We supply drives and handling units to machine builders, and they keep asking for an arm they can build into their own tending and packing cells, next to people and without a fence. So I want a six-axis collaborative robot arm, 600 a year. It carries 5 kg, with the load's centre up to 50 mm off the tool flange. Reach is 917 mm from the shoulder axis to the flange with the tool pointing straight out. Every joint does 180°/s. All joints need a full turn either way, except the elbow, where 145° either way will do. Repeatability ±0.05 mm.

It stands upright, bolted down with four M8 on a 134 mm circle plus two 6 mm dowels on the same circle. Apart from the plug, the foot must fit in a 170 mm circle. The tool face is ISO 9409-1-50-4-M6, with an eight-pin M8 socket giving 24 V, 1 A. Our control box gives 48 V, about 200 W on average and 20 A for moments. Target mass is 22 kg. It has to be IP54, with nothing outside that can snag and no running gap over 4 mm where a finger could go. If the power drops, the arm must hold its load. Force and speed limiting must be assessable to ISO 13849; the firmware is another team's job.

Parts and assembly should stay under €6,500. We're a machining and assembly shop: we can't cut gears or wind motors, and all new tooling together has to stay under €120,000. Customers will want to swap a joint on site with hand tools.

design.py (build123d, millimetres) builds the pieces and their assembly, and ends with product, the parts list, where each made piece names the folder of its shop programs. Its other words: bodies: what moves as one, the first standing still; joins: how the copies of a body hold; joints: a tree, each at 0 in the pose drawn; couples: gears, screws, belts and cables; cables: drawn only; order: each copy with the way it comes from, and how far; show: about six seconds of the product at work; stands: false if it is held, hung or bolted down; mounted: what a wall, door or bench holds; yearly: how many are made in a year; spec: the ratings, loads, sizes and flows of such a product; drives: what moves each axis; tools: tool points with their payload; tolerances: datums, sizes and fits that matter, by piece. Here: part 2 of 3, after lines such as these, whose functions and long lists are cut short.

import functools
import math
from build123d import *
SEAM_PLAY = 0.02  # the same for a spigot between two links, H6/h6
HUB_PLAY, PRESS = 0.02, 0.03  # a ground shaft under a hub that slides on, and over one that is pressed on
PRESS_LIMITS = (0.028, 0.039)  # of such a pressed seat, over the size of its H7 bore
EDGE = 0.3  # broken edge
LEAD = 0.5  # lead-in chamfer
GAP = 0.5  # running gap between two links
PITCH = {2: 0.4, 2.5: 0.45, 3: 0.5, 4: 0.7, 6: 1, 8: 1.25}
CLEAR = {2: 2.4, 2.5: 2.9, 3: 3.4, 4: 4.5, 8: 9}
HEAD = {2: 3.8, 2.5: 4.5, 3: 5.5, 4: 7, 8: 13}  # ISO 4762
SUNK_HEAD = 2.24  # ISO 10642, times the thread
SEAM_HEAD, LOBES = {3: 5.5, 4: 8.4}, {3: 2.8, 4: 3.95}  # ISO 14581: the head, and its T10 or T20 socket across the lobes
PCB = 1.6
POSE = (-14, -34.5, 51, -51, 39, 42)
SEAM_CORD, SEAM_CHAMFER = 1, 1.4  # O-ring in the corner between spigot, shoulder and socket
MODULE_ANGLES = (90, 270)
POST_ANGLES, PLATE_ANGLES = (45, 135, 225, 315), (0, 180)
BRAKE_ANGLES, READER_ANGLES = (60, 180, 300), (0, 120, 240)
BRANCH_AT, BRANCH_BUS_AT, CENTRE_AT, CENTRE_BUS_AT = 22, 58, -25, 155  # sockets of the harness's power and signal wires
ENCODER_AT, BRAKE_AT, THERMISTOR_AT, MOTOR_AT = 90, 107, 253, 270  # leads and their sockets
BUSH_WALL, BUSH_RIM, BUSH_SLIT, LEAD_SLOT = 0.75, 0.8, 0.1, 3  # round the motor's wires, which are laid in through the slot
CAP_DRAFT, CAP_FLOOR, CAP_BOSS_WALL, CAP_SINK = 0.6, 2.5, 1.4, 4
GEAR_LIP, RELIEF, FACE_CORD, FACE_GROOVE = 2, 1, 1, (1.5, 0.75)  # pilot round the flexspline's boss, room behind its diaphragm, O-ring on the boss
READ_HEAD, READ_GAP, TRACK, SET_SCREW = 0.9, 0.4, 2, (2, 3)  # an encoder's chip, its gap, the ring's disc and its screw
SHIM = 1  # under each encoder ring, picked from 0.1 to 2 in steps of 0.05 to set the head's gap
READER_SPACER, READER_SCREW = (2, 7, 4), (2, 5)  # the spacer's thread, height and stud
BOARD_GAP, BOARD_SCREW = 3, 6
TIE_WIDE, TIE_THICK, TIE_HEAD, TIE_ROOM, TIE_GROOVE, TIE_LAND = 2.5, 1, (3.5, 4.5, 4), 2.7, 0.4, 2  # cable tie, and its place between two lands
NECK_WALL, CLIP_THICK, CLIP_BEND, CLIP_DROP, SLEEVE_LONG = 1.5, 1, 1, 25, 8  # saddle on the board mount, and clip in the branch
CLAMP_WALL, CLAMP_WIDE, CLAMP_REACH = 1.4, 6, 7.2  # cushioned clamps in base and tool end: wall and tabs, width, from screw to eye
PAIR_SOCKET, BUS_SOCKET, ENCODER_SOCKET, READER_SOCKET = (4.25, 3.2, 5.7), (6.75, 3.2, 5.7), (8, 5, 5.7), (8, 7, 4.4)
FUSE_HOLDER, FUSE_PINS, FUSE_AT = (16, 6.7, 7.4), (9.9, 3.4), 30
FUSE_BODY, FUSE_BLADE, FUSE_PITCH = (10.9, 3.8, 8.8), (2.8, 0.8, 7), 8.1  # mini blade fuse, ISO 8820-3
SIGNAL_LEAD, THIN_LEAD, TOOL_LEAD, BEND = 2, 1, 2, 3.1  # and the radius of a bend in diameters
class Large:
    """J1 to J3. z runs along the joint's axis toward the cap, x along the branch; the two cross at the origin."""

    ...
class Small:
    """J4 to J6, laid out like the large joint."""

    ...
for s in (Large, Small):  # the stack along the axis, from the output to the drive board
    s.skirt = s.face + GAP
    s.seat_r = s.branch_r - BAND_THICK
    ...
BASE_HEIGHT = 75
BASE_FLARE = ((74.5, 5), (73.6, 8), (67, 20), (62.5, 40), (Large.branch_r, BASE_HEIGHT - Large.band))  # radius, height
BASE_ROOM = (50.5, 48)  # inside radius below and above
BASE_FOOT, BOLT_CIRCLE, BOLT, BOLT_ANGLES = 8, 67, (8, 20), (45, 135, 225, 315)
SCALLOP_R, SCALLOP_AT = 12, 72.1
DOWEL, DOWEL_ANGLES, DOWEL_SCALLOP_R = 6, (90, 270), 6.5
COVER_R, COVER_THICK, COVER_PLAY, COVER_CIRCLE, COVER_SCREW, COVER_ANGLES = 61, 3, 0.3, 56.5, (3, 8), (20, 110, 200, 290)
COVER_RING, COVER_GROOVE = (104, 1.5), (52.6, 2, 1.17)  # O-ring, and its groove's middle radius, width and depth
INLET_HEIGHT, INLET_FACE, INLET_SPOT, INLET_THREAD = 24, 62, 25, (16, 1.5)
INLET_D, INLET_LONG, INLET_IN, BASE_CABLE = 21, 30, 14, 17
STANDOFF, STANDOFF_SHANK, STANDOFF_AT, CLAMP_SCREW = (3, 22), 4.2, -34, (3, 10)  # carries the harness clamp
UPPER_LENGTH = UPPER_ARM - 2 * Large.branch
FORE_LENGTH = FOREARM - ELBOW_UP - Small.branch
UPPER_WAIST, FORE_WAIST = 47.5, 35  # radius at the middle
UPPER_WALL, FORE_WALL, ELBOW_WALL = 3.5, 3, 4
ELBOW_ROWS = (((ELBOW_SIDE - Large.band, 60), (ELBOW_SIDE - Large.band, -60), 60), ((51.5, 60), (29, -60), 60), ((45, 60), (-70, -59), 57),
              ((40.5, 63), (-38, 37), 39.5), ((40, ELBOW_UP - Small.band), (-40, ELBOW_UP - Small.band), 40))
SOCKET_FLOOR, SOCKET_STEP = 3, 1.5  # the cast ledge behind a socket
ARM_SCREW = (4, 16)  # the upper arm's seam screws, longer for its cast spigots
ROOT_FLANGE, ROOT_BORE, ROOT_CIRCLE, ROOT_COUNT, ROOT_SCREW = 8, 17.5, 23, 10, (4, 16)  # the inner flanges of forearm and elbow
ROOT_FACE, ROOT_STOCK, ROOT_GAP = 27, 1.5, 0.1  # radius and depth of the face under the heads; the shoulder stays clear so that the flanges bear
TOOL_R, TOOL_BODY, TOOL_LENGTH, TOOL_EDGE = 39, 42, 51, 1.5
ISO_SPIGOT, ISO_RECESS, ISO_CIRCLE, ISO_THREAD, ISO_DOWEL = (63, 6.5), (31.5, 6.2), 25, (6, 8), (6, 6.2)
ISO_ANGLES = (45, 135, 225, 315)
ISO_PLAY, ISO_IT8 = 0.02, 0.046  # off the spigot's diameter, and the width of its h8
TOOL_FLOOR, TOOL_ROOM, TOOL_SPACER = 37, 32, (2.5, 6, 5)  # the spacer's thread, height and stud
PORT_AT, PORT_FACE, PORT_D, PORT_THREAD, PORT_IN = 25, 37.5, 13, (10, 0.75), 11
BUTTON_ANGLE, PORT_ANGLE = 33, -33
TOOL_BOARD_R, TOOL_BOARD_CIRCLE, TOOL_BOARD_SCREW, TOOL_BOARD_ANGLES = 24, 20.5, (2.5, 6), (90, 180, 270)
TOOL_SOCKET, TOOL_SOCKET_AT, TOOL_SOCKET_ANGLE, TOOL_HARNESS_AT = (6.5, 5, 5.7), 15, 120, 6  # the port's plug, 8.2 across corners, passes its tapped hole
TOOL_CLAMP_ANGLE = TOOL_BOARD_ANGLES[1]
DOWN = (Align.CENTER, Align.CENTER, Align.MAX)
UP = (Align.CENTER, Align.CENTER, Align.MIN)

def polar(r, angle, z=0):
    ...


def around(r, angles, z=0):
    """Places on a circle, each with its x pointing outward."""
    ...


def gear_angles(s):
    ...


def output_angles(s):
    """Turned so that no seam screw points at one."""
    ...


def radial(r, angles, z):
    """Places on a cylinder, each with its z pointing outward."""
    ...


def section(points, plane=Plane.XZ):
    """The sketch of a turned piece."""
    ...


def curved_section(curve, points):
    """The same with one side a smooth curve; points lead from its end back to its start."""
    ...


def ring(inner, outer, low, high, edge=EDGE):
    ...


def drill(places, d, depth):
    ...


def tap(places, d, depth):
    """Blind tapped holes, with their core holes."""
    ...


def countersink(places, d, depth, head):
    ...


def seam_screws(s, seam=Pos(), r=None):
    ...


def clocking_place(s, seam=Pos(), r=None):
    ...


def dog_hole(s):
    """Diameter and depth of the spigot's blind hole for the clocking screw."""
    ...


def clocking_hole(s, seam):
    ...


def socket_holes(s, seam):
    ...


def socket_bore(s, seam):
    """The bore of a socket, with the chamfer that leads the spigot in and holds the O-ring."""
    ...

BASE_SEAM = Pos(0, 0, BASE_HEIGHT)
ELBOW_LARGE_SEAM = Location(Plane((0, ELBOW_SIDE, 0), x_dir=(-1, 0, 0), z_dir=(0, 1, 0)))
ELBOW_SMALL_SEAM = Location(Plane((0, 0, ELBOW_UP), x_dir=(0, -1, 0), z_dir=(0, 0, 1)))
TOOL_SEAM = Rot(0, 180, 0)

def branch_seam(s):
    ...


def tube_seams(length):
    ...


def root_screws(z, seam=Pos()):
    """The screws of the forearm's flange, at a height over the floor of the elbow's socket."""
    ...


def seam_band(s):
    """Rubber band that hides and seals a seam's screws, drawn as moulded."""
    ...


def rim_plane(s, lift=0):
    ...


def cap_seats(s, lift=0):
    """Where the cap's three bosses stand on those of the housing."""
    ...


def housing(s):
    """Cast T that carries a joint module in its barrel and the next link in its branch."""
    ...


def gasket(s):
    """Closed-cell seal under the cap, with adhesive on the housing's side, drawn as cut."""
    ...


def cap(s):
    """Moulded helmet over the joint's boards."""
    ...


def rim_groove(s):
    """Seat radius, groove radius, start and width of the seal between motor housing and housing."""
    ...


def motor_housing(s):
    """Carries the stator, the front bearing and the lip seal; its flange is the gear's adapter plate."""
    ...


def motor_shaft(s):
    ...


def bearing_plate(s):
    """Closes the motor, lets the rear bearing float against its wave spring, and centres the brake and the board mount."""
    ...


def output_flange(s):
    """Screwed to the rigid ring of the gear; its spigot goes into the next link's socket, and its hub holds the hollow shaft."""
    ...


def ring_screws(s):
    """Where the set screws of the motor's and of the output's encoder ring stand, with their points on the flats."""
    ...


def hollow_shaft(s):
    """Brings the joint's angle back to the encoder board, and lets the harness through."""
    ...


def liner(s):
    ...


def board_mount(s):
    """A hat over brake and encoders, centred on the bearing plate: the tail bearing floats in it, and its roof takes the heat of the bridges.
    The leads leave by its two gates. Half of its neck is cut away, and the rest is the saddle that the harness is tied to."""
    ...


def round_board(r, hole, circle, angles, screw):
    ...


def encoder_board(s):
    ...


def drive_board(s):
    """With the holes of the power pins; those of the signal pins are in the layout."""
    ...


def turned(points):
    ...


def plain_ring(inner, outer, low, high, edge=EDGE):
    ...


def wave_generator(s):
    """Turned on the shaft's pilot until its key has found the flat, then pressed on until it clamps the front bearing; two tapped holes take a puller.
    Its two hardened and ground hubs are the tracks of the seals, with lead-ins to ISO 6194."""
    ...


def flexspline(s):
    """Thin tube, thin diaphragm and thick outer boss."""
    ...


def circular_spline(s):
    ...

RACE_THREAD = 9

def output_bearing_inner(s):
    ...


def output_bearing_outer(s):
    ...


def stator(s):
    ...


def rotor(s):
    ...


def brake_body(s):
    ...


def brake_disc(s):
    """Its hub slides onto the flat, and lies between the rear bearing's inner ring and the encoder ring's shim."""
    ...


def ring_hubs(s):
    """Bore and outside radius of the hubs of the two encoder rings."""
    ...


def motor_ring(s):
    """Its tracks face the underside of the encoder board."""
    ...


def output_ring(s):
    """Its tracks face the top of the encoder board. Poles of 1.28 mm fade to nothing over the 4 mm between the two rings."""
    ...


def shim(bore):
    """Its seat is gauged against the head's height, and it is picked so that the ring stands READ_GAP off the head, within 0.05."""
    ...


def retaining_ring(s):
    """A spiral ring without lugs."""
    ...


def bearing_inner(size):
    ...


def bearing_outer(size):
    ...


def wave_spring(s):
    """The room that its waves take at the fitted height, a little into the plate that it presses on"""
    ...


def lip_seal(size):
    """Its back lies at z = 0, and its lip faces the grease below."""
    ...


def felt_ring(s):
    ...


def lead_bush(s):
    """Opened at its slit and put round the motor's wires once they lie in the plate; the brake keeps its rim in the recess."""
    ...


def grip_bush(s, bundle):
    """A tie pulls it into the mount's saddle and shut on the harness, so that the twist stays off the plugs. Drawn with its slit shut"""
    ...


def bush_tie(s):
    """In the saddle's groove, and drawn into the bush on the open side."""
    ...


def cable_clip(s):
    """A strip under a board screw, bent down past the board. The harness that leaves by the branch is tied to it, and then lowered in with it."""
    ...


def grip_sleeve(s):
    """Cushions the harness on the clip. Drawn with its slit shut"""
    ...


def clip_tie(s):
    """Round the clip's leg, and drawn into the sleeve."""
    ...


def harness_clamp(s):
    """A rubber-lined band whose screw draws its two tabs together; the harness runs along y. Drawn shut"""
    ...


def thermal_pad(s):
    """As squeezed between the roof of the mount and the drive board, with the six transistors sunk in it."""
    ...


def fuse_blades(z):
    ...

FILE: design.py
def fuse_holder():
    """With the cap off, the fuse pulls straight up out of its spring clips."""
    (long, wide, high), (blade, thick, deep) = FUSE_HOLDER, FUSE_BLADE
    with BuildPart() as part:
        Box(wide, long, high, align=UP)
        with Locations(*fuse_blades(high)):
            Box(thick - PRESS, blade, deep, align=DOWN, mode=Mode.SUBTRACT)
    return part.part


def fuse():
    (long, wide, high), (blade, thick, deep) = FUSE_BODY, FUSE_BLADE
    with BuildPart() as part:
        Box(wide, long, high, align=UP)
        with Locations(*fuse_blades(0)):
            Box(thick, blade, deep, align=DOWN)
    return part.part


def o_ring(bore, cord):
    with BuildPart() as part:
        Torus((bore + cord) / 2, cord / 2)
    return part.part


def gear_ring(s):
    return 2 * s.face_groove_r - FACE_CORD, FACE_CORD


def rim_ring(s):
    return 2 * rim_groove(s)[1], s.cord


def lower_spacer(s):
    return s.post, s.post_high, s.post_stud


def spacer_thread(d, high):
    return min(2.5 * d, high - 1)


def spacer(d, high, stud):
    """Hexagon spacer with a stud below and a tapped hole above."""
    with BuildPart() as part:
        with BuildSketch():
            RegularPolygon(HEAD[d] / 2, 6, major_radius=False, rotation=30)
        extrude(amount=high)
        Cylinder(d / 2, stud, align=DOWN)
        drill([Pos(0, 0, high)], d, spacer_thread(d, high))
    return part.part


def connector(size, side=False):
    """A keyed header with its plug in it; the lead leaves at the top, or at the side toward -x."""
    long, wide, high = size
    with BuildPart() as part:
        Box(wide, long, high, align=UP)
        chamfer(part.edges().filter_by(Axis.Z).group_by(Axis.X)[-1], 0.8)
        with Locations((0, 0, high - 0.6) if side else (-wide / 2, 0, high / 2)):
            Box(*((wide, 1.5, 0.6) if side else (1.2, 1.5, high / 2)), align=UP, mode=Mode.SUBTRACT)
    return part.part


def cap_screw(d, length):
    """ISO 4762."""
    with BuildPart() as part:
        revolve(section([(0, -length), (d / 2, -length, 0.1 * d), (d / 2, 0), (HEAD[d] / 2, 0), (HEAD[d] / 2, d, 0.07 * d), (0, d)]), Axis.Z)
        with BuildSketch(Plane.XY.offset(d)):
            RegularPolygon({2: 1.5, 2.5: 2, 3: 2.5, 4: 3, 8: 6}[d] / 2, 6, major_radius=False)
        extrude(amount=-0.55 * d, mode=Mode.SUBTRACT)
    return part.part


def seam_screw(d, length):
    """ISO 14581, with its hexalobular socket."""
    head, lobes = SEAM_HEAD[d] / 2, LOBES[d] / 2
    with BuildPart() as part:
        revolve(section([(0, -length), (d / 2, -length, 0.1 * d), (d / 2, d / 2 - head), (head, 0), (0, 0)]), Axis.Z)
        with BuildSketch():
            Polygon(*(polar(lobes * (0.72 if k % 2 else 1), 30 * k) for k in range(12)), align=None)
        extrude(amount=-0.3 * d, mode=Mode.SUBTRACT)
    return part.part


def sunk_screw(d, length):
    """ISO 10642."""
    head = SUNK_HEAD * d / 2
    with BuildPart() as part:
        revolve(section([(0, -length), (d / 2, -length, 0.1 * d), (d / 2, d / 2 - head), (head, 0), (0, 0)]), Axis.Z)
        with BuildSketch():
            RegularPolygon({3: 2, 4: 2.5}[d] / 2, 6, major_radius=False)
        extrude(amount=-0.44 * d, mode=Mode.SUBTRACT)
    return part.part


def set_screw(d, length):
    """ISO 4026."""
    with BuildPart() as part:
        revolve(section([(0, -length), (d / 2, -length, 0.12 * d), (d / 2, 0), (0, 0)]), Axis.Z)
        with BuildSketch():
            RegularPolygon(0.225 * d, 6, major_radius=False)
        extrude(amount=-0.6 * d, mode=Mode.SUBTRACT)
    return part.part


def dog_screw(d, length, dog, dog_length):
    """ISO 4028."""
    with BuildPart() as part:
        revolve(section([(0, -length), (dog / 2, -length, 0.2), (dog / 2, dog_length - length), (d / 2, dog_length - length), (d / 2, 0, 0.1 * d), (0, 0)]), Axis.Z)
        with BuildSketch():
            RegularPolygon(d / 4, 6, major_radius=False)
        extrude(amount=-0.6 * d, mode=Mode.SUBTRACT)
    return part.part


# ---------------------------------------------------------------- base
def base_inlet():
    return radial(INLET_FACE, [180], INLET_HEIGHT)[0]


COVER_AT = COVER_THICK + COVER_PLAY
COVER_THREAD = COVER_SCREW[1] - COVER_THICK + 1


def cover_screws(z):
    return [place * Rot(180, 0, 0) for place in around(COVER_CIRCLE, COVER_ANGLES, z)]


def make_base():
    s, recess, floor = Large, COVER_R + COVER_PLAY, BASE_HEIGHT - Large.socket
    with BuildPart() as part:
        revolve(curved_section(BASE_FLARE, [(s.seat_r, BASE_HEIGHT - s.band), (s.seat_r, BASE_HEIGHT), (s.spigot_r, BASE_HEIGHT, SEAM_CHAMFER), (s.spigot_r, floor), (BASE_ROOM[1], floor),
                                            (BASE_ROOM[0], COVER_AT), (recess, COVER_AT), (recess, 0, EDGE), (BASE_FLARE[0][0], 0, LEAD)]), Axis.Z)
        drill(around(SCALLOP_AT, BOLT_ANGLES, BASE_HEIGHT), 2 * SCALLOP_R, BASE_HEIGHT - BASE_FOOT)
        drill(around(BOLT_CIRCLE, BOLT_ANGLES, BASE_FOOT), CLEAR[BOLT[0]], BASE_FOOT)
        drill(around(BOLT_CIRCLE, DOWEL_ANGLES, BASE_HEIGHT), 2 * DOWEL_SCALLOP_R, BASE_HEIGHT - BASE_FOOT)
        drill(around(BOLT_CIRCLE, DOWEL_ANGLES, BASE_FOOT), DOWEL, BASE_FOOT)
        drill([base_inlet() * Pos(0, 0, 20)], INLET_SPOT, 20)
        drill([base_inlet()], INLET_THREAD[0], INLET_IN)
        groove, wide, deep = COVER_GROOVE
        revolve(ring(groove - wide / 2, groove + wide / 2, COVER_AT, COVER_AT + deep, 0), Axis.Z, mode=Mode.SUBTRACT)
        tap(cover_screws(COVER_AT), COVER_SCREW[0], COVER_THREAD)
        socket_holes(s, BASE_SEAM)
    return part.part


def make_base_cover():
    with BuildPart() as part:
        Cylinder(COVER_R, COVER_THICK, align=UP)
        countersink(cover_screws(0), COVER_SCREW[0], COVER_THICK, SUNK_HEAD * COVER_SCREW[0])
        drill([standoff_place(COVER_THICK)], STANDOFF_SHANK, COVER_THICK)
    return part.part


def standoff_place(z):
    """Beside the harness, with x toward it."""
    return Pos(STANDOFF_AT, -CLAMP_REACH, z) * Rot(0, 0, 90)


def make_standoff():
    """Self-clinching. Its head sinks flush into the sheet and is left out"""
    return plain_ring(STANDOFF[0] / 2, STANDOFF_SHANK / 2, 0, STANDOFF[1], 0)


def make_base_connector():
    thread, r = INLET_THREAD[0] / 2, INLET_D / 2
    return turned([(0, -INLET_IN), (thread, -INLET_IN, 1), (thread, 0), (r + 1, 0), (r + 1, 4, LEAD), (r - 1, 4), (r - 1, 7), (r, 7, LEAD), (r, INLET_LONG, LEAD), (0, INLET_LONG)])


# ---------------------------------------------------------------- arm tubes and elbow
def waisted(s, waist, length):
    """Three points of the arc of an arm tube's outside."""
    return [(s.branch_r, 0), (waist, length / 2), (s.branch_r, length)]


def tube_room(s, waist, wall, length, past, root=None):
    """The cored inside of an arm tube: it follows the waist, and closes in under the spigots; root is its way through a flange at the near end."""
    start, bore = s.spigot, s.spigot_bore
    r = waist + (s.branch_r - waist) * (1 - 2 * start / length) ** 2 - wall
    curve = [(r, start), (waist - wall, length / 2), (r, length - start)]
    near = root or [(bore, -past)]
    return curved_section(curve, [(bore, length - 4), (bore, length + past), (0, length + past), (0, near[0][1]), *near, (bore, 4)])


def root_room(bore, past, faced):
    """Through the forearm's flange and over its back, which is faced for the screw heads."""
    back = ROOT_FLANGE - Small.socket + ROOT_STOCK
    return [(bore, -past), (bore, back - faced), *[(ROOT_FACE, back - faced)] * bool(faced), (ROOT_FACE, back), (Small.spigot_bore, back + 2)]


def spigot_outline(s, long):
    """From the tube's shoulder to the end of its spigot."""
    return [(s.spigot_r - SEAM_PLAY / 2, 0), (s.spigot_r - SEAM_PLAY / 2, -long, 1), (0, -long)]


def arm_tube(s, waist, wall, length, flanged=False):
    """With a spigot at each end. A flanged one has its near spigot closed by a flange, which is screwed to the socket's floor through the tube."""
    near, far = spigot_outline(s, s.socket if flanged else s.spigot), spigot_outline(s, s.spigot)
    with BuildPart() as part:
        revolve(curved_section(waisted(s, waist, length), [*((r, length - z, *edge) for r, z, *edge in far), *near[::-1]]), Axis.Z)
        revolve(tube_room(s, waist, wall, length, s.spigot, root_room(ROOT_BORE, s.socket, ROOT_STOCK) if flanged else None), Axis.Z, mode=Mode.SUBTRACT)
        for seam in tube_seams(length)[flanged:]:
            drill(seam_screws(s, seam, s.spigot_r), s.seam_screw[0], s.spigot_r - s.spigot_bore + 1)
        if flanged:
            drill(root_screws(ROOT_FLANGE), CLEAR[ROOT_SCREW[0]], ROOT_FLANGE)
        drill([clocking_place(s, seam, s.spigot_r) for seam in tube_seams(length)], *dog_hole(s))
    return part.part


def make_upper_arm():
    return arm_tube(Large, UPPER_WAIST, UPPER_WALL, UPPER_LENGTH)


def make_forearm():
    return arm_tube(Small, FORE_WAIST, FORE_WALL, FORE_LENGTH, True)


@functools.cache
def elbow_body(wall=0.0):
    """Elliptic sections that fan round the bend and shrink from the large seam to the small one."""
    sides = []
    for way in (1, -1):
        net = []
        for inside, outside, half in ELBOW_ROWS:
            a, b = Vector(0, *inside), Vector(0, *outside)
            middle, across, up = (a + b) / 2, Vector(way * (half - wall), 0, 0), (a - b).normalized() * way * ((a - b).length - 2 * wall)
            net.append([middle + across, middle + across + up, middle - across + up, middle - across])
        sides.append(Face.make_bezier_surface(net, [[1, 1 / 3, 1 / 3, 1]] * len(net)))
    edges = [edge for side in sides for edge in side.edges()]
    ends = [Face(Wire(ShapeList(edges).sort_by(axis)[-2:])) for axis in (Axis.Y, Axis.Z)]
    return Solid(Shell(sides + ends))


ELBOW_SEAMS = ((Large, ELBOW_LARGE_SEAM), (Small, ELBOW_SMALL_SEAM))


@functools.cache
def elbow_room():
    """The cored room, which leaves a ledge behind the large socket and the forearm's flange behind the small one."""
    ledge, flange = ELBOW_LARGE_SEAM * Pos(0, 0, -Large.socket - SOCKET_FLOOR), ELBOW_SMALL_SEAM * Pos(0, 0, -Small.socket - ROOT_FLANGE)
    with BuildPart() as part:
        add(elbow_body(ELBOW_WALL))
        for back in (ledge, flange):
            split(bisect_by=Plane(back), keep=Keep.BOTTOM)
        for back, r, start in ((ledge, Large.spigot_r - SOCKET_STEP, -1), (flange, ROOT_BORE, -1), (flange, Small.spigot_r - SOCKET_STEP, ROOT_FLANGE + ROOT_STOCK)):
            with Locations(back * Pos(0, 0, start)):
                Cylinder(r, 50 - start - 1, align=UP)
    return part.part


def make_elbow():
    with BuildPart() as part:
        add(elbow_body())
        for (s, seam), short in zip(ELBOW_SEAMS, (0, ROOT_GAP)):
            with Locations(seam * Pos(0, 0, -s.band)):
                Cylinder(s.seat_r, s.band - short, align=UP)
        add(elbow_room(), mode=Mode.SUBTRACT)
        for s, seam in ELBOW_SEAMS:
            add(socket_bore(s, seam), mode=Mode.SUBTRACT)
        socket_holes(Large, ELBOW_LARGE_SEAM)
        clocking_hole(Small, ELBOW_SMALL_SEAM)
        drill(root_screws(0, ELBOW_SMALL_SEAM), ROOT_SCREW[0], ROOT_FLANGE)
    return part.part


# ---------------------------------------------------------------- tool end
def tool_flange_outline():
    s, spigot, recess = Small, (ISO_SPIGOT[0] - ISO_PLAY) / 2, ISO_RECESS[0] / 2
    return [(0, TOOL_FLOOR), (TOOL_ROOM, TOOL_FLOOR), (TOOL_ROOM, s.socket), (s.spigot_r, s.socket), (s.spigot_r, 0, SEAM_CHAMFER),
            (s.seat_r, 0), (s.seat_r, s.band), (TOOL_R + GAP, s.band), (TOOL_R + GAP, TOOL_BODY, TOOL_EDGE), (spigot, TOOL_LENGTH - ISO_SPIGOT[1]), (spigot, TOOL_LENGTH, 1),
            (recess, TOOL_LENGTH, 1), (recess, TOOL_LENGTH - ISO_RECESS[1]), (0, TOOL_LENGTH - ISO_RECESS[1])]


def tool_ports():
    return radial(PORT_FACE, [BUTTON_ANGLE, PORT_ANGLE], PORT_AT)


def tool_board_screws(z):
    return [place * Rot(180, 0, 0) for place in around(TOOL_BOARD_CIRCLE, TOOL_BOARD_ANGLES, z)]


TOOL_BOARD_AT, TOOL_BOARD_THREAD = TOOL_FLOOR - TOOL_SPACER[1], TOOL_SPACER[2] + 1


def make_tool_flange():
    with BuildPart() as part:
        revolve(section(tool_flange_outline()), Axis.Z)
        tap(around(ISO_CIRCLE, ISO_ANGLES, TOOL_LENGTH), *ISO_THREAD)
        drill(around(ISO_CIRCLE, [0], TOOL_LENGTH), *ISO_DOWEL)
        drill([place * Pos(0, 0, 5) for place in tool_ports()], PORT_D + 1, 5)
        drill(tool_ports(), PORT_THREAD[0], PORT_FACE - TOOL_ROOM + 1)
        tap(tool_board_screws(TOOL_FLOOR), TOOL_BOARD_SCREW[0], TOOL_BOARD_THREAD)
        socket_holes(Small, TOOL_SEAM)
    return part.part


def make_tool_board():
    return round_board(TOOL_BOARD_R, 0, TOOL_BOARD_CIRCLE, [180 - a for a in TOOL_BOARD_ANGLES], TOOL_BOARD_SCREW[0])


def make_button():
    thread, r = PORT_THREAD[0] / 2, PORT_D / 2
    return turned([(0, -PORT_IN), (thread, -PORT_IN, LEAD), (thread, 0), (r, 0), (r, 2.2, LEAD), (r - 2, 2.2), (r - 2, 3, LEAD), (0, 3)])


def make_tool_port():
    thread, r = PORT_THREAD[0] / 2, PORT_D / 2
    return turned([(0, -PORT_IN), (thread, -PORT_IN, LEAD), (thread, 0), (r, 0), (r, 2.5, LEAD), (4, 2.5), (4, -4), (2.6, -4), (2.6, 1.5), (0, 1.5)])


# ---------------------------------------------------------------- the pieces that are made in two sizes
def make_housing_large():
    return housing(Large)


def make_housing_small():
    return housing(Small)


def make_cap_large():
    return cap(Large)


def make_cap_small():
    return cap(Small)


def make_gasket_large():
    return gasket(Large)


def make_gasket_small():
    return gasket(Small)


def make_seam_band_large():
    return seam_band(Large)


def make_seam_band_small():
    return seam_band(Small)


def make_motor_housing_large():
    return motor_housing(Large)


def make_motor_housing_small():
    return motor_housing(Small)


def make_motor_shaft_large():
    return motor_shaft(Large)


def make_motor_shaft_small():
    return motor_shaft(Small)


def make_bearing_plate_large():
    return bearing_plate(Large)


def make_bearing_plate_small():
    return bearing_plate(Small)


def make_output_flange_large():
    return output_flange(Large)


def make_output_flange_small():
    return output_flange(Small)


def make_hollow_shaft_large():
    return hollow_shaft(Large)


def make_hollow_shaft_small():
    return hollow_shaft(Small)


def make_liner_large():
    return liner(Large)


def make_liner_small():
    return liner(Small)


def make_board_mount_large():
    return board_mount(Large)


def make_board_mount_small():
    return board_mount(Small)


def make_cable_clip_large():
    return cable_clip(Large)


def make_cable_clip_small():
    return cable_clip(Small)


def make_encoder_board_large():
    return encoder_board(Large)


def make_encoder_board_small():
    return encoder_board(Small)


def make_drive_board_large():
    return drive_board(Large)


def make_drive_board_small():
    return drive_board(Small)


# ---------------------------------------------------------------- where everything stands
FLIP = Rot(180, 0, 0)
SIZES = (Large, Large, Large, Small, Small, Small)
NAMES = ("base", "shoulder", "elbow", "wrist 1", "wrist 2", "wrist 3")
LINKS = ("foot", "shoulder link", "upper arm", "forearm", "wrist link 1", "wrist link 2", "tool end")
HOUSING_LINK, OUTPUT_LINK = (1, 2, 2, 3, 4, 5), (0, 1, 3, 4, 5, 6)
SENSE, ZERO = (1, 1, 1, -1, 1, -1), (90, 0, 90, 0, 0, 0)
TURN = [Rot(0, 0, zero + sense * angle) for zero, sense, angle in zip(ZERO, SENSE, POSE)]


def on_socket(s, seam):
    return seam * Pos(0, 0, -s.face)


def on_spigot(s, output, own_seam):
    return output * Pos(0, 0, s.face) * own_seam.inverse()


TABLE = Pos(0, 0, BOLT[1] - BASE_FOOT)  # the table's top; the bolts reach into it, and the table is left out
O1 = on_socket(Large, TABLE * BASE_SEAM)
H1 = O1 * TURN[0]
O2 = on_socket(Large, H1 * branch_seam(Large))
H2 = O2 * TURN[1]
UPPER_PLACE = H2 * branch_seam(Large)
H3 = UPPER_PLACE * tube_seams(UPPER_LENGTH)[1] * branch_seam(Large).inverse()
O3 = H3 * TURN[2]
ELBOW_PLACE = on_spigot(Large, O3, ELBOW_LARGE_SEAM)
FORE_PLACE = ELBOW_PLACE * ELBOW_SMALL_SEAM
H4 = FORE_PLACE * tube_seams(FORE_LENGTH)[1] * branch_seam(Small).inverse()
O4 = H4 * TURN[3]
H5 = on_spigot(Small, O4, branch_seam(Small))
O5 = H5 * TURN[4]
H6 = on_spigot(Small, O5, branch_seam(Small))
O6 = H6 * TURN[5]
TOOL_PLACE = on_spigot(Small, O6, TOOL_SEAM)
H, O = (H1, H2, H3, H4, H5, H6), (O1, O2, O3, O4, O5, O6)
HOUSINGS, OUTPUTS = {Large: H[:3], Small: H[3:]}, {Large: O[:3], Small: O[3:]}
SEAMS = {Large: [TABLE * BASE_SEAM, *(h * branch_seam(Large) for h in H[:3]), ELBOW_PLACE * ELBOW_LARGE_SEAM],
         Small: [FORE_PLACE, *(h * branch_seam(Small) for h in H[3:]), TOOL_PLACE * TOOL_SEAM]}
SEAM_LINK = {Large: (0, 1, 2, 2, 3), Small: (3, 3, 4, 5, 6)}
TOOL_BOARD_PLACE = Pos(0, 0, TOOL_BOARD_AT) * Rot(0, 180, 0)
SEAM_RING_PLACE = Pos(0, 0, -0.4 * SEAM_CORD)
TOOL_HARNESS_PLACE = Pos(TOOL_HARNESS_AT, 0, PCB)


def gear_ring_place(s):
    return Pos(0, 0, s.gear_back + FACE_GROOVE[1] / 2)


def rim_ring_place(s):
    start, wide = rim_groove(s)[2:]
    return Pos(0, 0, start + wide / 2)


def on_board(s, r, angle):
    return around(r, [angle], s.board_top)[0]


def lying(s, size, angle):
    """A right-angle socket on the drive board, with its pins at the inner end and its lead outward."""
    return on_board(s, s.pin_r - 1.5 + size[1] / 2, angle) * Rot(0, 0, 180)


def signal_sockets(s):
    """Radius and angle of the upright signal sockets; each leaves its lead room to bend over the board's rim."""
    thick, thin = (s.beside - 2 * BEND * d for d in (SIGNAL_LEAD, THIN_LEAD))
    return {"branch": (thick, BRANCH_BUS_AT), "centre": (s.centre_r, CENTRE_BUS_AT), "encoder": (thick, ENCODER_AT), "brake": (thin, BRAKE_AT), "thermistor": (thin, THERMISTOR_AT)}


def upright(s, *names):
    return [on_board(s, *signal_sockets(s)[name]) for name in names]


def reader_socket(s):
    return around(s.ring_r + 1 + READER_SOCKET[1] / 2, [ENCODER_AT], s.reader_top)[0] * Rot(0, 0, 180)


def board_screws(s):
    """The first holds the cable clip too."""
    return [place * Pos(0, 0, CLIP_THICK * (k == 0)) for k, place in enumerate(around(s.post_circle, POST_ANGLES, s.board_top))]


FUSE_PLACE = on_board(Large, FUSE_AT, CENTRE_AT)


def tool_sockets():
    """Those of the button and of the tool port: upright on the tool board, facing the open end."""
    return [place * FLIP for place in around(TOOL_SOCKET_AT, [TOOL_SOCKET_ANGLE, -TOOL_SOCKET_ANGLE], TOOL_BOARD_AT - PCB)]


def clip_place(s):
    return on_board(s, s.post_circle, POST_ANGLES[0])


def sleeve_place(s):
    return clip_place(s) * Pos(s.clip_eye, 0, -CLIP_DROP)


BASE_CLAMP_PLACE, TOOL_CLAMP_PLACE = standoff_place(COVER_PLAY + STANDOFF[1]), tool_board_screws(TOOL_BOARD_AT - PCB)[1]
TOOL_SCREW_PLACES = [place * Pos(0, 0, CLAMP_WALL * (angle == TOOL_CLAMP_ANGLE)) for angle, place in zip(TOOL_BOARD_ANGLES, tool_board_screws(TOOL_BOARD_AT - PCB))]
# the seams that take each kind of radial screw
SCREWED = {"Seam screw large": (Large, (0, 1, 4)), "Upper arm screw": (Large, (2, 3)), "Seam screw small": (Small, (1, 2, 3, 4))}


def screwed(name):
    s, seams = SCREWED[name]
    return [SEAMS[s][n] for n in seams]


def each(shape, frames, places=(Pos(),)):
    return [frame * place * shape for frame in frames for place in places]


if __name__ == "__main__":
    assembly = Compound(children=[
        TABLE * make_base(),  # Base-1
        TABLE * Pos(0, 0, COVER_PLAY) * make_base_cover(),  # Base cover-1
        *each(sunk_screw(*COVER_SCREW), [TABLE], cover_screws(COVER_PLAY)),  # Cover screw
        *each(cap_screw(*BOLT), [TABLE], around(BOLT_CIRCLE, BOLT_ANGLES, BASE_FOOT)),  # Base bolt
        TABLE * base_inlet() * make_base_connector(),  # Base connector-1
        TABLE * Pos(0, 0, COVER_AT + COVER_GROOVE[2] / 2) * o_ring(*COVER_RING),  # Cover O-ring-1
        TABLE * standoff_place(COVER_PLAY) * make_standoff(),  # Standoff-1
        TABLE * BASE_CLAMP_PLACE * harness_clamp(Large),  # Base harness clamp-1

        TABLE * BASE_CLAMP_PLACE * Pos(0, 0, CLAMP_WALL) * cap_screw(*CLAMP_SCREW),  # Clamp screw-1
        UPPER_PLACE * make_upper_arm(),  # Upper arm-1
        ELBOW_PLACE * make_elbow(),  # Elbow-1
        FORE_PLACE * make_forearm(),  # Forearm-1
        *each(cap_screw(*ROOT_SCREW), [FORE_PLACE], root_screws(ROOT_FLANGE)),  # Forearm screw
        TOOL_PLACE * make_tool_flange(),  # Tool flange-1
        *each(spacer(*TOOL_SPACER), [TOOL_PLACE], tool_board_screws(TOOL_FLOOR)),  # Tool board spacer
        TOOL_PLACE * TOOL_BOARD_PLACE * make_tool_board(),  # Tool board-1
        *each(cap_screw(*TOOL_BOARD_SCREW), [TOOL_PLACE], TOOL_SCREW_PLACES),  # Tool board screw
        TOOL_PLACE * TOOL_CLAMP_PLACE * harness_clamp(Small),  # Tool harness clamp-1
        TOOL_PLACE * TOOL_BOARD_PLACE * TOOL_HARNESS_PLACE * connector(BUS_SOCKET),  # Tool harness socket-1
        TOOL_PLACE * tool_sockets()[0] * connector(PAIR_SOCKET),  # Button socket-1
        TOOL_PLACE * tool_sockets()[1] * connector(TOOL_SOCKET),  # Tool lead socket-1
        TOOL_PLACE * tool_ports()[0] * make_button(),  # Guiding button-1
        TOOL_PLACE * tool_ports()[1] * make_tool_port(),  # Tool port-1
        *each(make_housing_large(), HOUSINGS[Large]),  # Housing large
        *each(make_housing_small(), HOUSINGS[Small]),  # Housing small
        *each(make_cap_large(), HOUSINGS[Large]),  # Cap large
        *each(make_cap_small(), HOUSINGS[Small]),  # Cap small
        *each(make_motor_housing_large(), HOUSINGS[Large]),  # Motor housing large
        *each(make_motor_housing_small(), HOUSINGS[Small]),  # Motor housing small
        *each(make_motor_shaft_large(), HOUSINGS[Large]),  # Motor shaft large
        *each(make_motor_shaft_small(), HOUSINGS[Small]),  # Motor shaft small
        *each(make_bearing_plate_large(), HOUSINGS[Large]),  # Bearing plate large
        *each(make_bearing_plate_small(), HOUSINGS[Small]),  # Bearing plate small
        *each(make_board_mount_large(), HOUSINGS[Large]),  # Board mount large
        *each(make_board_mount_small(), HOUSINGS[Small]),  # Board mount small
        *each(make_gasket_large(), HOUSINGS[Large], [Location(rim_plane(Large))]),  # Gasket large
        *each(make_gasket_small(), HOUSINGS[Small], [Location(rim_plane(Small))]),  # Gasket small
        *each(make_encoder_board_large(), HOUSINGS[Large], [Pos(0, 0, Large.reader_at)]),  # Encoder board large
        *each(make_encoder_board_small(), HOUSINGS[Small], [Pos(0, 0, Small.reader_at)]),  # Encoder board small
        *each(make_drive_board_large(), HOUSINGS[Large], [Pos(0, 0, Large.board_at)]),  # Drive board large
        *each(make_drive_board_small(), HOUSINGS[Small], [Pos(0, 0, Small.board_at)]),  # Drive board small
        *each(make_output_flange_large(), OUTPUTS[Large]),  # Output flange large
        *each(make_output_flange_small(), OUTPUTS[Small]),  # Output flange small
        *each(make_hollow_shaft_large(), OUTPUTS[Large]),  # Hollow shaft large
        *each(make_hollow_shaft_small(), OUTPUTS[Small]),  # Hollow shaft small
        *each(make_liner_large(), OUTPUTS[Large]),  # Liner large
        *each(make_liner_small(), OUTPUTS[Small]),  # Liner small
        *each(make_seam_band_large(), SEAMS[Large]),  # Seam band large
        *each(make_seam_band_small(), SEAMS[Small]),  # Seam band small
        *each(stator(Large), HOUSINGS[Large]),  # Stator large
        *each(stator(Small), HOUSINGS[Small]),  # Stator small
        *each(rotor(Large), HOUSINGS[Large]),  # Rotor large
        *each(rotor(Small), HOUSINGS[Small]),  # Rotor small
        *each(wave_generator(Large), HOUSINGS[Large]),  # Wave generator large
        *each(wave_generator(Small), HOUSINGS[Small]),  # Wave generator small
        *each(flexspline(Large), HOUSINGS[Large]),  # Flexspline large
        *each(flexspline(Small), HOUSINGS[Small]),  # Flexspline small
        *each(output_bearing_outer(Large), HOUSINGS[Large]),  # Cross-roller outer ring large
        *each(output_bearing_outer(Small), HOUSINGS[Small]),  # Cross-roller outer ring small
        *each(brake_body(Large), HOUSINGS[Large]),  # Brake body large
        *each(brake_body(Small), HOUSINGS[Small]),  # Brake body small
        *each(brake_disc(Large), HOUSINGS[Large]),  # Brake disc large
        *each(brake_disc(Small), HOUSINGS[Small]),  # Brake disc small
        *each(motor_ring(Large), HOUSINGS[Large]),  # Motor encoder ring large
        *each(motor_ring(Small), HOUSINGS[Small]),  # Motor encoder ring small
        *each(wave_spring(Large), HOUSINGS[Large]),  # Wave spring large
        *each(wave_spring(Small), HOUSINGS[Small]),  # Wave spring small
        *each(lip_seal(Large.seal), HOUSINGS[Large], [Pos(0, 0, Large.seal_back)]),  # Lip seal large
        *each(lip_seal(Small.seal), HOUSINGS[Small], [Pos(0, 0, Small.seal_back)]),  # Lip seal small
        *each(lip_seal(Large.front_seal), OUTPUTS[Large], [Pos(0, 0, Large.seal_floor) * FLIP]),  # Front seal large
        *each(lip_seal(Small.front_seal), OUTPUTS[Small], [Pos(0, 0, Small.seal_floor) * FLIP]),  # Front seal small
        *each(lead_bush(Large), HOUSINGS[Large], around(Large.lead_r, [MOTOR_AT])),  # Lead bush large
        *each(lead_bush(Small), HOUSINGS[Small], around(Small.lead_r, [MOTOR_AT])),  # Lead bush small
        *each(felt_ring(Large), OUTPUTS[Large]),  # Felt ring large
        *each(felt_ring(Small), OUTPUTS[Small]),  # Felt ring small
        *each(circular_spline(Large), OUTPUTS[Large]),  # Circular spline large
        *each(circular_spline(Small), OUTPUTS[Small]),  # Circular spline small
        *each(output_bearing_inner(Large), OUTPUTS[Large]),  # Cross-roller inner ring large
        *each(output_bearing_inner(Small), OUTPUTS[Small]),  # Cross-roller inner ring small
        *each(output_ring(Large), OUTPUTS[Large]),  # Output encoder ring large
        *each(output_ring(Small), OUTPUTS[Small]),  # Output encoder ring small
        *each(bearing_inner(Large.bearing), HOUSINGS[Large], [Pos(0, 0, Large.bearing_at), Pos(0, 0, Large.rear_bearing_at)]),  # Motor bearing inner ring large
        *each(bearing_inner(Small.bearing), HOUSINGS[Small], [Pos(0, 0, Small.bearing_at), Pos(0, 0, Small.rear_bearing_at)]),  # Motor bearing inner ring small
        *each(bearing_inner(Large.tail_bearing), OUTPUTS[Large], [Pos(0, 0, Large.tail_at)]),  # Tail bearing inner ring large
        *each(bearing_inner(Small.tail_bearing), OUTPUTS[Small], [Pos(0, 0, Small.tail_at)]),  # Tail bearing inner ring small
        *each(bearing_outer(Large.bearing), HOUSINGS[Large], [Pos(0, 0, Large.bearing_at), Pos(0, 0, Large.rear_bearing_at)]),  # Motor bearing outer ring large
        *each(bearing_outer(Small.bearing), HOUSINGS[Small], [Pos(0, 0, Small.bearing_at), Pos(0, 0, Small.rear_bearing_at)]),  # Motor bearing outer ring small
        *each(bearing_outer(Large.tail_bearing), HOUSINGS[Large], [Pos(0, 0, Large.tail_at)]),  # Tail bearing outer ring large
        *each(bearing_outer(Small.tail_bearing), HOUSINGS[Small], [Pos(0, 0, Small.tail_at)]),  # Tail bearing outer ring small
        *each(retaining_ring(Large), HOUSINGS[Large]),  # Retaining ring large
        *each(retaining_ring(Small), HOUSINGS[Small]),  # Retaining ring small
        *each(o_ring(*gear_ring(Large)), HOUSINGS[Large], [gear_ring_place(Large)]),  # Gear O-ring large
        *each(o_ring(*gear_ring(Small)), HOUSINGS[Small], [gear_ring_place(Small)]),  # Gear O-ring small
        *each(o_ring(*rim_ring(Large)), HOUSINGS[Large], [rim_ring_place(Large)]),  # Housing O-ring large
        *each(o_ring(*rim_ring(Small)), HOUSINGS[Small], [rim_ring_place(Small)]),  # Housing O-ring small
        *each(spacer(*lower_spacer(Large)), HOUSINGS[Large], around(Large.post_circle, POST_ANGLES, Large.post_at)),  # Lower spacer large
        *each(spacer(*lower_spacer(Small)), HOUSINGS[Small], around(Small.post_circle, POST_ANGLES, Small.post_at)),  # Lower spacer small
        *each(spacer(*READER_SPACER), HOUSINGS[Large], around(Large.reader_circle, READER_ANGLES, Large.brake_back)),  # Reader spacer large
        *each(spacer(*READER_SPACER), HOUSINGS[Small], around(Small.reader_circle, READER_ANGLES, Small.brake_back)),  # Reader spacer small
        *each(cap_screw(*READER_SCREW), HOUSINGS[Large], around(Large.reader_circle, READER_ANGLES, Large.reader_top)),  # Reader screw large
        *each(cap_screw(*READER_SCREW), HOUSINGS[Small], around(Small.reader_circle, READER_ANGLES, Small.reader_top)),  # Reader screw small
        *each(set_screw(*SET_SCREW), HOUSINGS[Large], ring_screws(Large)[:1]),  # Motor ring screw large
        *each(set_screw(*SET_SCREW), HOUSINGS[Small], ring_screws(Small)[:1]),  # Motor ring screw small
        *each(set_screw(*SET_SCREW), OUTPUTS[Large], ring_screws(Large)[1:]),  # Output ring screw large
        *each(set_screw(*SET_SCREW), OUTPUTS[Small], ring_screws(Small)[1:]),  # Output ring screw small
        *each(thermal_pad(Large), HOUSINGS[Large], around(Large.bridge_r, [MOTOR_AT], Large.roof_top)),  # Thermal pad large
        *each(thermal_pad(Small), HOUSINGS[Small], around(Small.bridge_r, [MOTOR_AT], Small.roof_top)),  # Thermal pad small
        *each(shim(Large.shaft_end), HOUSINGS[Large], [Pos(0, 0, Large.hub_end)]),  # Motor ring shim large
        *each(shim(Small.shaft_end), HOUSINGS[Small], [Pos(0, 0, Small.hub_end)]),  # Motor ring shim small
        *each(shim(Large.tail_bearing[0]), OUTPUTS[Large], [Pos(0, 0, Large.tube_shoulder)]),  # Output ring shim large
        *each(shim(Small.tail_bearing[0]), OUTPUTS[Small], [Pos(0, 0, Small.tube_shoulder)]),  # Output ring shim small
        *each(grip_bush(Large, Large.bundle), [H1, H2]),  # Grip bush large
        H3 * grip_bush(Large, Small.bundle),  # Elbow grip bush-1
        *each(grip_bush(Small, Small.bundle), HOUSINGS[Small]),  # Grip bush small
        *each(bush_tie(Large), HOUSINGS[Large], [Pos(0, 0, Large.tie_at + TIE_ROOM / 2)]),  # Bush tie large
        *each(bush_tie(Small), HOUSINGS[Small], [Pos(0, 0, Small.tie_at + TIE_ROOM / 2)]),  # Bush tie small
        *each(make_cable_clip_large(), HOUSINGS[Large], [clip_place(Large)]),  # Cable clip large
        *each(make_cable_clip_small(), HOUSINGS[Small], [clip_place(Small)]),  # Cable clip small
        *each(grip_sleeve(Large), HOUSINGS[Large], [sleeve_place(Large)]),  # Grip sleeve large
        *each(grip_sleeve(Small), HOUSINGS[Small], [sleeve_place(Small)]),  # Grip sleeve small
        *each(clip_tie(Large), HOUSINGS[Large], [sleeve_place(Large)]),  # Clip tie large
        *each(clip_tie(Small), HOUSINGS[Small], [sleeve_place(Small)]),  # Clip tie small
        *each(cap_screw(Large.post, BOARD_SCREW), HOUSINGS[Large], board_screws(Large)),  # Board screw large
        *each(cap_screw(Small.post, BOARD_SCREW), HOUSINGS[Small], board_screws(Small)),  # Board screw small
        *each(cap_screw(Large.post, Large.plate_screw), HOUSINGS[Large], around(Large.post_circle, PLATE_ANGLES, Large.foot_at)),  # Plate screw large
        *each(cap_screw(Small.post, Small.plate_screw), HOUSINGS[Small], around(Small.post_circle, PLATE_ANGLES, Small.foot_at)),  # Plate screw small
        *each(cap_screw(*Large.gear_screw), HOUSINGS[Large], around(Large.gear_circle, gear_angles(Large), Large.ledge_back)),  # Gear screw large
        *each(cap_screw(*Small.gear_screw), HOUSINGS[Small], around(Small.gear_circle, gear_angles(Small), Small.ledge_back)),  # Gear screw small
        *each(cap_screw(*Large.module_screw), HOUSINGS[Large], around(Large.gear_circle, MODULE_ANGLES, Large.module_seat)),  # Module screw large
        *each(cap_screw(*Small.module_screw), HOUSINGS[Small], around(Small.gear_circle, MODULE_ANGLES, Small.module_seat)),  # Module screw small
        *each(cap_screw(*Large.brake_screw), HOUSINGS[Large], around(Large.brake_circle, BRAKE_ANGLES, Large.brake_back)),  # Brake screw large
        *each(cap_screw(*Small.brake_screw), HOUSINGS[Small], around(Small.brake_circle, BRAKE_ANGLES, Small.brake_back)),  # Brake screw small
        *each(cap_screw(*Large.cap_screw), HOUSINGS[Large], cap_seats(Large, CAP_FLOOR)),  # Cap screw large
        *each(cap_screw(*Small.cap_screw), HOUSINGS[Small], cap_seats(Small, CAP_FLOOR)),  # Cap screw small
        *each(cap_screw(*Large.output_screw), OUTPUTS[Large], [p * FLIP for p in around(Large.output_circle, output_angles(Large), Large.web_front)]),  # Output screw large
        *each(cap_screw(*Small.output_screw), OUTPUTS[Small], [p * FLIP for p in around(Small.output_circle, output_angles(Small), Small.web_front)]),  # Output screw small
        *each(seam_screw(*Large.seam_screw), screwed("Seam screw large"), seam_screws(Large)),  # Seam screw large
        *each(seam_screw(*ARM_SCREW), screwed("Upper arm screw"), seam_screws(Large)),  # Upper arm screw
        *each(seam_screw(*Small.seam_screw), screwed("Seam screw small"), seam_screws(Small)),  # Seam screw small
        *each(dog_screw(*Large.clocking), SEAMS[Large], [clocking_place(Large)]),  # Clocking screw large
        *each(o_ring(2 * Large.spigot_r, SEAM_CORD), SEAMS[Large], [SEAM_RING_PLACE]),  # Seam O-ring large
        *each(dog_screw(*Small.clocking), SEAMS[Small], [clocking_place(Small)]),  # Clocking screw small
        *each(o_ring(2 * Small.spigot_r, SEAM_CORD), SEAMS[Small], [SEAM_RING_PLACE]),  # Seam O-ring small
        *each(connector(Large.branch_socket, True), HOUSINGS[Large], [lying(Large, Large.branch_socket, BRANCH_AT)]),  # Branch socket large
        *each(connector(Small.branch_socket, True), HOUSINGS[Small], [lying(Small, Small.branch_socket, BRANCH_AT)]),  # Branch socket small
        *each(connector(Large.centre_socket), HOUSINGS[Large], [on_board(Large, Large.centre_r, CENTRE_AT)]),  # Centre socket large
        *each(connector(Small.centre_socket), HOUSINGS[Small], [on_board(Small, Small.centre_r, CENTRE_AT)]),  # Centre socket small
        *each(connector(Large.motor_socket, True), HOUSINGS[Large], [lying(Large, Large.motor_socket, MOTOR_AT)]),  # Motor socket large
        *each(connector(Small.motor_socket, True), HOUSINGS[Small], [lying(Small, Small.motor_socket, MOTOR_AT)]),  # Motor socket small
        *each(connector(BUS_SOCKET), HOUSINGS[Large], upright(Large, "branch", "centre")),  # Bus socket large
        *each(connector(BUS_SOCKET), HOUSINGS[Small], upright(Small, "branch", "centre")),  # Bus socket small
        *each(connector(PAIR_SOCKET), HOUSINGS[Large], upright(Large, "brake")),  # Brake socket large
        *each(connector(PAIR_SOCKET), HOUSINGS[Small], upright(Small, "brake")),  # Brake socket small
        *each(connector(PAIR_SOCKET), HOUSINGS[Large], upright(Large, "thermistor")),  # Thermistor socket large
        *each(connector(PAIR_SOCKET), HOUSINGS[Small], upright(Small, "thermistor")),  # Thermistor socket small
        *each(connector(ENCODER_SOCKET), HOUSINGS[Large], upright(Large, "encoder")),  # Encoder socket large
        *each(connector(ENCODER_SOCKET), HOUSINGS[Small], upright(Small, "encoder")),  # Encoder socket small
        *each(connector(READER_SOCKET, True), HOUSINGS[Large], [reader_socket(Large)]),  # Reader socket large
        *each(connector(READER_SOCKET, True), HOUSINGS[Small], [reader_socket(Small)]),  # Reader socket small
        *each(fuse_holder(), HOUSINGS[Large], [FUSE_PLACE]),  # Fuse holder
        *each(fuse(), [H1, H2], [FUSE_PLACE * Pos(0, 0, FUSE_HOLDER[2])]),  # Arm fuse
        H3 * FUSE_PLACE * Pos(0, 0, FUSE_HOLDER[2]) * fuse(),  # Wrist fuse-1
    ])

# ---------------------------------------------------------------- the product's pieces
WHITE, GREY, DARK_GREY = "#f1f1ec paint", "#87938f plastic", "#6f7470 rubber"
CAST = "aluminium A356"
BAR = "aluminium 6061-T6"


def at(frame, point=(0, 0, 0)):
    return [round(v, 3) for v in (frame * Pos(Vector(point))).position]


def way(frame, direction=(0, 0, 1)):
    return [round(v, 6) for v in (frame * Pos(Vector(direction))).position - frame.position]


def made(name, material, finish):
    return {name: {"folder": name.lower().replace(" ", "_"), "material": material, "finish": finish}}


def unit(name, material, finish, grams, threads=()):
    return {"bought": name, "material": material, "finish": finish, "grams": grams, **({"threads": list(threads)} if threads else {})}


def thread(male, d, start, end, pitch=None):
    return {"male": male, "d": d, "pitch": pitch or PITCH[d], "from": list(start), "to": list(end)}


def holes(d, r, angles, start, end):
    return [thread(False, d, polar(r, a, start), polar(r, a, end)) for a in angles]


# Screws of the gears and of the forearm's flange are class 12.9. All screws but the caps' are set with threadlocker, which also seals the clocking screws and the standoff.
# The cap screws go in dry and are locked by a nylon patch, DIN 267-28: liquid threadlocker cracks PC-ABS.
# The cap screws have a sealing ring in a groove under the head, and the output flange lies on the gear with flange sealant; neither is drawn
def screw(standard, d, length):
    return {"bought": f"{standard} M{d:g}x{length:g}", "finish": "blackened steel"}


def lobed_screw(d, length):
    return unit(f"hexalobular countersunk screw M{d} x {length}, ISO 14581, class 10.9", "steel", "blackened steel", round(d**2 * length / 160, 1), [thread(True, d, (0, 0, d / 2 - SEAM_HEAD[d] / 2), (0, 0, -length))])


def shims(bore):
    return unit(f"precision shim ring {bore} x {bore + 2}, picked from 0.1 to {2 * SHIM} mm", "stainless steel 304", "stainless steel", round(bore / 40, 1))


def slit_bush(s, bundle):
    return unit(f"slit cable grip bush for a {2 * s.grip_r} mm seat and a {bundle} mm bundle", "silicone", "black rubber", round(s.grip_r / 4, 1))


def lined_clamp(s):
    return unit(f"rubber-lined cable clamp for a {s.bundle} mm bundle, M{s.post:g}", "steel", "black rubber", 1.5)


def cord(bore, thick):
    return {"bought": f"ORING {bore:g}x{thick:g}", "material": "rubber NBR"}


def post(d, high, stud):
    threads = [thread(True, d, (0, 0, 0), (0, 0, -stud)), thread(False, d, (0, 0, high), (0, 0, high - spacer_thread(d, high)))]
    return unit(f"hexagon spacer M{d:g} x {high}, male and female", "steel", "zinc steel", round(high * d / 20, 1), threads)


def plug(name, grams):
    return unit(f"keyed header with plug, {name}", "PA6-GF30 V0", "ivory plastic", grams)


def signal_plug(ways):
    return plug(f"PicoBlade, upright, {ways} ways, 125 V 1 A", round(0.05 * ways, 2))


def two_row_plug(ways, kind="upright"):
    return plug(f"1.25 mm pitch in two rows, latching, {kind}, {ways} ways, 2 A", round(0.05 * ways, 2))


def joint_pieces(s, gear, motor, brake, bearings, plugs, grams):
    gear_thread, outer = s.race_back - RACE_THREAD, []
    outer += holes(s.gear_screw[0], s.gear_circle, gear_angles(s), s.race_back, gear_thread) + holes(s.module_screw[0], s.gear_circle, MODULE_ANGLES, s.race_back, gear_thread)
    inner = holes(s.output_screw[0], s.output_circle, output_angles(s), s.spline_back, s.spline_back + RACE_THREAD)
    studs = holes(READER_SPACER[0], s.reader_circle, READER_ANGLES, s.brake_back, s.brake_back - READER_SPACER[2] - 1)
    hubs = [[thread(False, SET_SCREW[0], (hub, 0, place.position.Z), (bore, 0, place.position.Z))] for (bore, hub), place in zip(ring_hubs(s), ring_screws(s))]
    nonius = f"axial nonius encoder ring on a steel hub, {s.pole_pairs} and {s.pole_pairs - 1} pole pairs, {2 * s.ring_r}"
    pullers = holes(s.puller, s.puller_circle, MODULE_ANGLES, s.wave_front, s.spline_back)
    tie = {**unit(f"cable tie 100 x {TIE_WIDE}, heat-stabilised, 80 N", "PA6", "black plastic", 0.2), "flexible": True}
    own = {"Housing": (CAST, WHITE), "Cap": ("PC-ABS V0", GREY), "Gasket": ("foam", GREY), "Seam band": ("rubber EPDM", DARK_GREY), "Motor housing": (BAR, "aluminium"),
           "Motor shaft": ("alloy steel 42CrMo4", "steel"), "Bearing plate": (BAR, "aluminium"), "Output flange": ("aluminium 7075-T6", "aluminium"),
           "Hollow shaft": ("stainless steel 304", "stainless steel"), "Liner": ("PA6", "white plastic"), "Board mount": (BAR, "aluminium"),
           "Encoder board": ("FR4", "green plastic"), "Drive board": ("FR4", "green plastic"), "Cable clip": ("stainless steel 304", "stainless steel")}
    bought = {
        "Stator": unit(motor, "copper", "copper", grams[0]), "Rotor": unit(motor, "steel", "nickel", grams[1]),
        "Wave generator": unit(gear, "steel", "steel", grams[2], pullers), "Flexspline": unit(gear, "steel", "steel", grams[3]), "Circular spline": unit(gear, "steel", "blackened steel", grams[4]),
        "Cross-roller outer ring": unit(gear, "steel", "steel", grams[5], outer), "Cross-roller inner ring": unit(gear, "steel", "steel", grams[6], inner),
        "Brake body": unit(brake, "steel", "blackened steel", grams[7], studs), "Brake disc": unit(brake, "steel", "steel", grams[8]),
        "Motor encoder ring": unit(f"{nonius} x {s.shaft_end} mm", "steel", "blackened steel", grams[9], hubs[0]),
        "Output encoder ring": unit(f"{nonius} x {s.tail_bearing[0]} mm", "steel", "blackened steel", grams[10], hubs[1]),
        "Retaining ring": unit(f"spiral retaining ring for a {s.bearing[1]} mm bore", "spring steel", "blackened steel", round(s.bearing[1] * s.retainer / 23, 1)),
        "Wave spring": {**unit(f"wave spring washer for a {s.bearing[1]} mm bearing, 1.8 mm free", "spring steel", "blackened steel", 1), "flexible": True},
        **{name: unit("radial shaft seal {} x {} x {}".format(*size), "rubber FKM", "brown rubber", 2) for name, size in (("Lip seal", s.seal), ("Front seal", s.front_seal))},
        "Felt ring": unit(f"oiled felt sealing ring for a {2 * s.mouth_r} mm bore", "felt", "grey felt", 1),
        "Lead bush": unit(f"slit cable bush for a {s.motor_lead + 2 * BUSH_WALL:g} mm hole", "silicone", "black rubber", 0.1),
        **{f"{place} bearing {side} ring": {"bought": f"BEARING {number}"} for place, number in zip(("Motor", "Tail"), bearings) for side in ("inner", "outer")},
        "Motor ring shim": shims(s.shaft_end), "Output ring shim": shims(s.tail_bearing[0]),
        "Grip bush": slit_bush(s, s.bundle), "Bush tie": tie, "Clip tie": tie,
        "Grip sleeve": unit(f"slit cable sleeve for a {s.bundle} mm bundle, {SLEEVE_LONG} mm long", "silicone", "black rubber", 0.2),
        "Thermal pad": unit("soft thermal gap pad {} x {} x 3.5, 3 W/m K".format(*s.pad), "silicone", "blue rubber", round(s.pad[0] * s.pad[1] / 100, 1)),
        "Gear O-ring": cord(*gear_ring(s)), "Housing O-ring": cord(*rim_ring(s)),
        "Lower spacer": post(*lower_spacer(s)), "Reader spacer": post(*READER_SPACER), "Reader screw": screw("ISO4762", *READER_SCREW), "Plate screw": screw("ISO4762", s.post, s.plate_screw),
        "Motor ring screw": screw("ISO4026", *SET_SCREW), "Output ring screw": screw("ISO4026", *SET_SCREW),
        "Board screw": screw("ISO4762", s.post, BOARD_SCREW), "Gear screw": screw("ISO4762", *s.gear_screw), "Module screw": screw("ISO4762", *s.module_screw),
        "Brake screw": screw("ISO4762", *s.brake_screw), "Cap screw": screw("ISO4762", *s.cap_screw), "Output screw": screw("ISO4762", *s.output_screw),
        "Seam screw": lobed_screw(*s.seam_screw), "Seam O-ring": cord(2 * s.spigot_r, SEAM_CORD),
        "Clocking screw": unit("set screw with dog point M{} x {}, ISO 4028".format(*s.clocking), "steel", "zinc steel", 0.5, [thread(True, s.clocking[0], (0, 0, 0), (0, 0, s.clocking[3] - s.clocking[1]))]),
        "Branch socket": plug(f"right-angle, 2 ways, {plugs[0]}", grams[11]), "Centre socket": plug(f"upright, 2 ways, {plugs[0]}", grams[11]),
        "Motor socket": plug(f"right-angle, 3 ways, {plugs[1]}", 1.5 * grams[11]),
        "Bus socket": signal_plug(4), "Brake socket": signal_plug(2), "Thermistor socket": signal_plug(2), "Encoder socket": two_row_plug(10), "Reader socket": two_row_plug(10, "right-angle")}
    return {**{k: v for name, how in own.items() for k, v in made(f"{name} {s.name}", *how).items()}, **{f"{name} {s.name}": how for name, how in bought.items()}}


def port_thread():
    return [thread(True, PORT_THREAD[0], (0, 0, 0), (0, 0, -PORT_IN), PORT_THREAD[1])]


pieces = {
    **made("Base", CAST, WHITE), **made("Base cover", "aluminium 5052-H32", "aluminium"), **made("Upper arm", CAST, WHITE), **made("Elbow", CAST, WHITE), **made("Forearm", CAST, WHITE),
    **made("Tool flange", BAR, "aluminium"), **made("Tool board", "FR4", "green plastic"),
    "Cover screw": screw("ISO10642", *COVER_SCREW), "Base bolt": screw("ISO4762", *BOLT), "Tool board screw": screw("ISO4762", *TOOL_BOARD_SCREW), "Tool board spacer": post(*TOOL_SPACER),
    "Base connector": unit("sealed hybrid connector M16 with plug, 48 V, 2 ways of 25 A and 4 of 2 A", "PA6-GF30 V0", "black plastic", 33, [thread(True, INLET_THREAD[0], (0, 0, 0), (0, 0, -INLET_IN), INLET_THREAD[1])]),
    "Cover O-ring": cord(*COVER_RING), "Standoff": {"bought": "STANDOFF M{}x{}".format(*STANDOFF)}, "Clamp screw": screw("ISO4762", *CLAMP_SCREW),
    "Base harness clamp": lined_clamp(Large), "Tool harness clamp": lined_clamp(Small), "Elbow grip bush": slit_bush(Large, Small.bundle),
    "Upper arm screw": lobed_screw(*ARM_SCREW), "Forearm screw": screw("ISO4762", *ROOT_SCREW),
    "Guiding button": unit("sealed push button M10 with lead, 24 V 0.1 A", "PA6-GF30", "black plastic", 4, port_thread()),
    "Tool port": unit("M8 panel socket with lead, 8 ways, 24 V 1.5 A", "brass C360", "nickel", 8, port_thread()),
    "Tool harness socket": signal_plug(4), "Button socket": signal_plug(2), "Tool lead socket": two_row_plug(8),
    "Fuse holder": unit("mini blade fuse holder with spring clips for a circuit board, 30 A", "PA6-GF30 V0", "black plastic", 1.5),
    "Arm fuse": unit("mini blade fuse 58 V 20 A", "PA6", "yellow plastic", 0.6), "Wrist fuse": unit("mini blade fuse 58 V 7.5 A", "PA6", "brown plastic", 0.6),
    **joint_pieces(Large, "strain wave reducer unit, hat type, size 25, ratio 100, high torque, with crossed-roller bearing",
                   "frameless servo motor 80 x 28 with thermistor, 48 V 680 W, 2.15 N m, 3.15 N m peak", "spring-applied brake 72 x 14, 48 V 8 W, 2 N m", (6805, 6803),
                   ("XT30, 15 A, 30 A peak", "MR30, 15 A, 30 A peak"), (705, 270, 195, 160, 240, 450, 350, 380, 40, 35, 36, 2)),
    **joint_pieces(Small, "strain wave reducer unit, hat type, size 14, ratio 100, high torque, with crossed-roller bearing",
                   "frameless servo motor 48 x 14 with thermistor, 48 V 80 W, 0.25 N m, 0.6 N m peak", "spring-applied brake 44 x 13, 48 V 4 W, 0.35 N m", (6803, 6801),
                   ("Nano-Fit, 8 A", "Nano-Fit, 8 A"), (135, 50, 55, 45, 55, 150, 90, 105, 12, 11, 11, 0.8)),
}


# ---------------------------------------------------------------- sizes that are held closer than the general tolerance
def held(place, d, z, size):
    """A bore or a seat of this diameter round the z axis of a place, with its ISO 286 class or its limits on the drawn size."""
    return {"at": at(place, (0, 0, z)), "d": round(d, 3), "size": size if isinstance(size, str) else [round(limit, 3) for limit in size]}


def socket_fit(s, seam):
    return held(seam, 2 * s.spigot_r, -s.spigot / 2, "H6")


def spigot_fit(s, seam):
    """h6 of the socket's size: with more play the seam's screws could not draw the socket onto it."""
    return held(seam, 2 * s.spigot_r - SEAM_PLAY, -s.spigot / 2, (SEAM_PLAY - s.spigot_under, SEAM_PLAY))


def press_fit(bore, start, end):
    return held(Pos(), bore + PRESS, (start + end) / 2, [limit - PRESS for limit in PRESS_LIMITS])


fits = {
    "Base": [socket_fit(Large, BASE_SEAM), *(held(Pos(polar(BOLT_CIRCLE, angle)), DOWEL, BASE_FOOT / 2, "H7") for angle in DOWEL_ANGLES)],
    "Upper arm": [spigot_fit(Large, seam) for seam in tube_seams(UPPER_LENGTH)],
    "Elbow": [socket_fit(Large, ELBOW_LARGE_SEAM)],
    "Forearm": [spigot_fit(Small, tube_seams(FORE_LENGTH)[1])],
    "Tool flange": [socket_fit(Small, TOOL_SEAM), held(Pos(), ISO_SPIGOT[0] - ISO_PLAY, TOOL_LENGTH - ISO_SPIGOT[1] / 2, (ISO_PLAY - ISO_IT8, ISO_PLAY)),
                    held(Pos(), ISO_RECESS[0], TOOL_LENGTH - ISO_RECESS[1] / 2, "H7"), held(Pos(ISO_CIRCLE, 0), ISO_DOWEL[0], TOOL_LENGTH - ISO_DOWEL[1] / 2, "H7")],
}
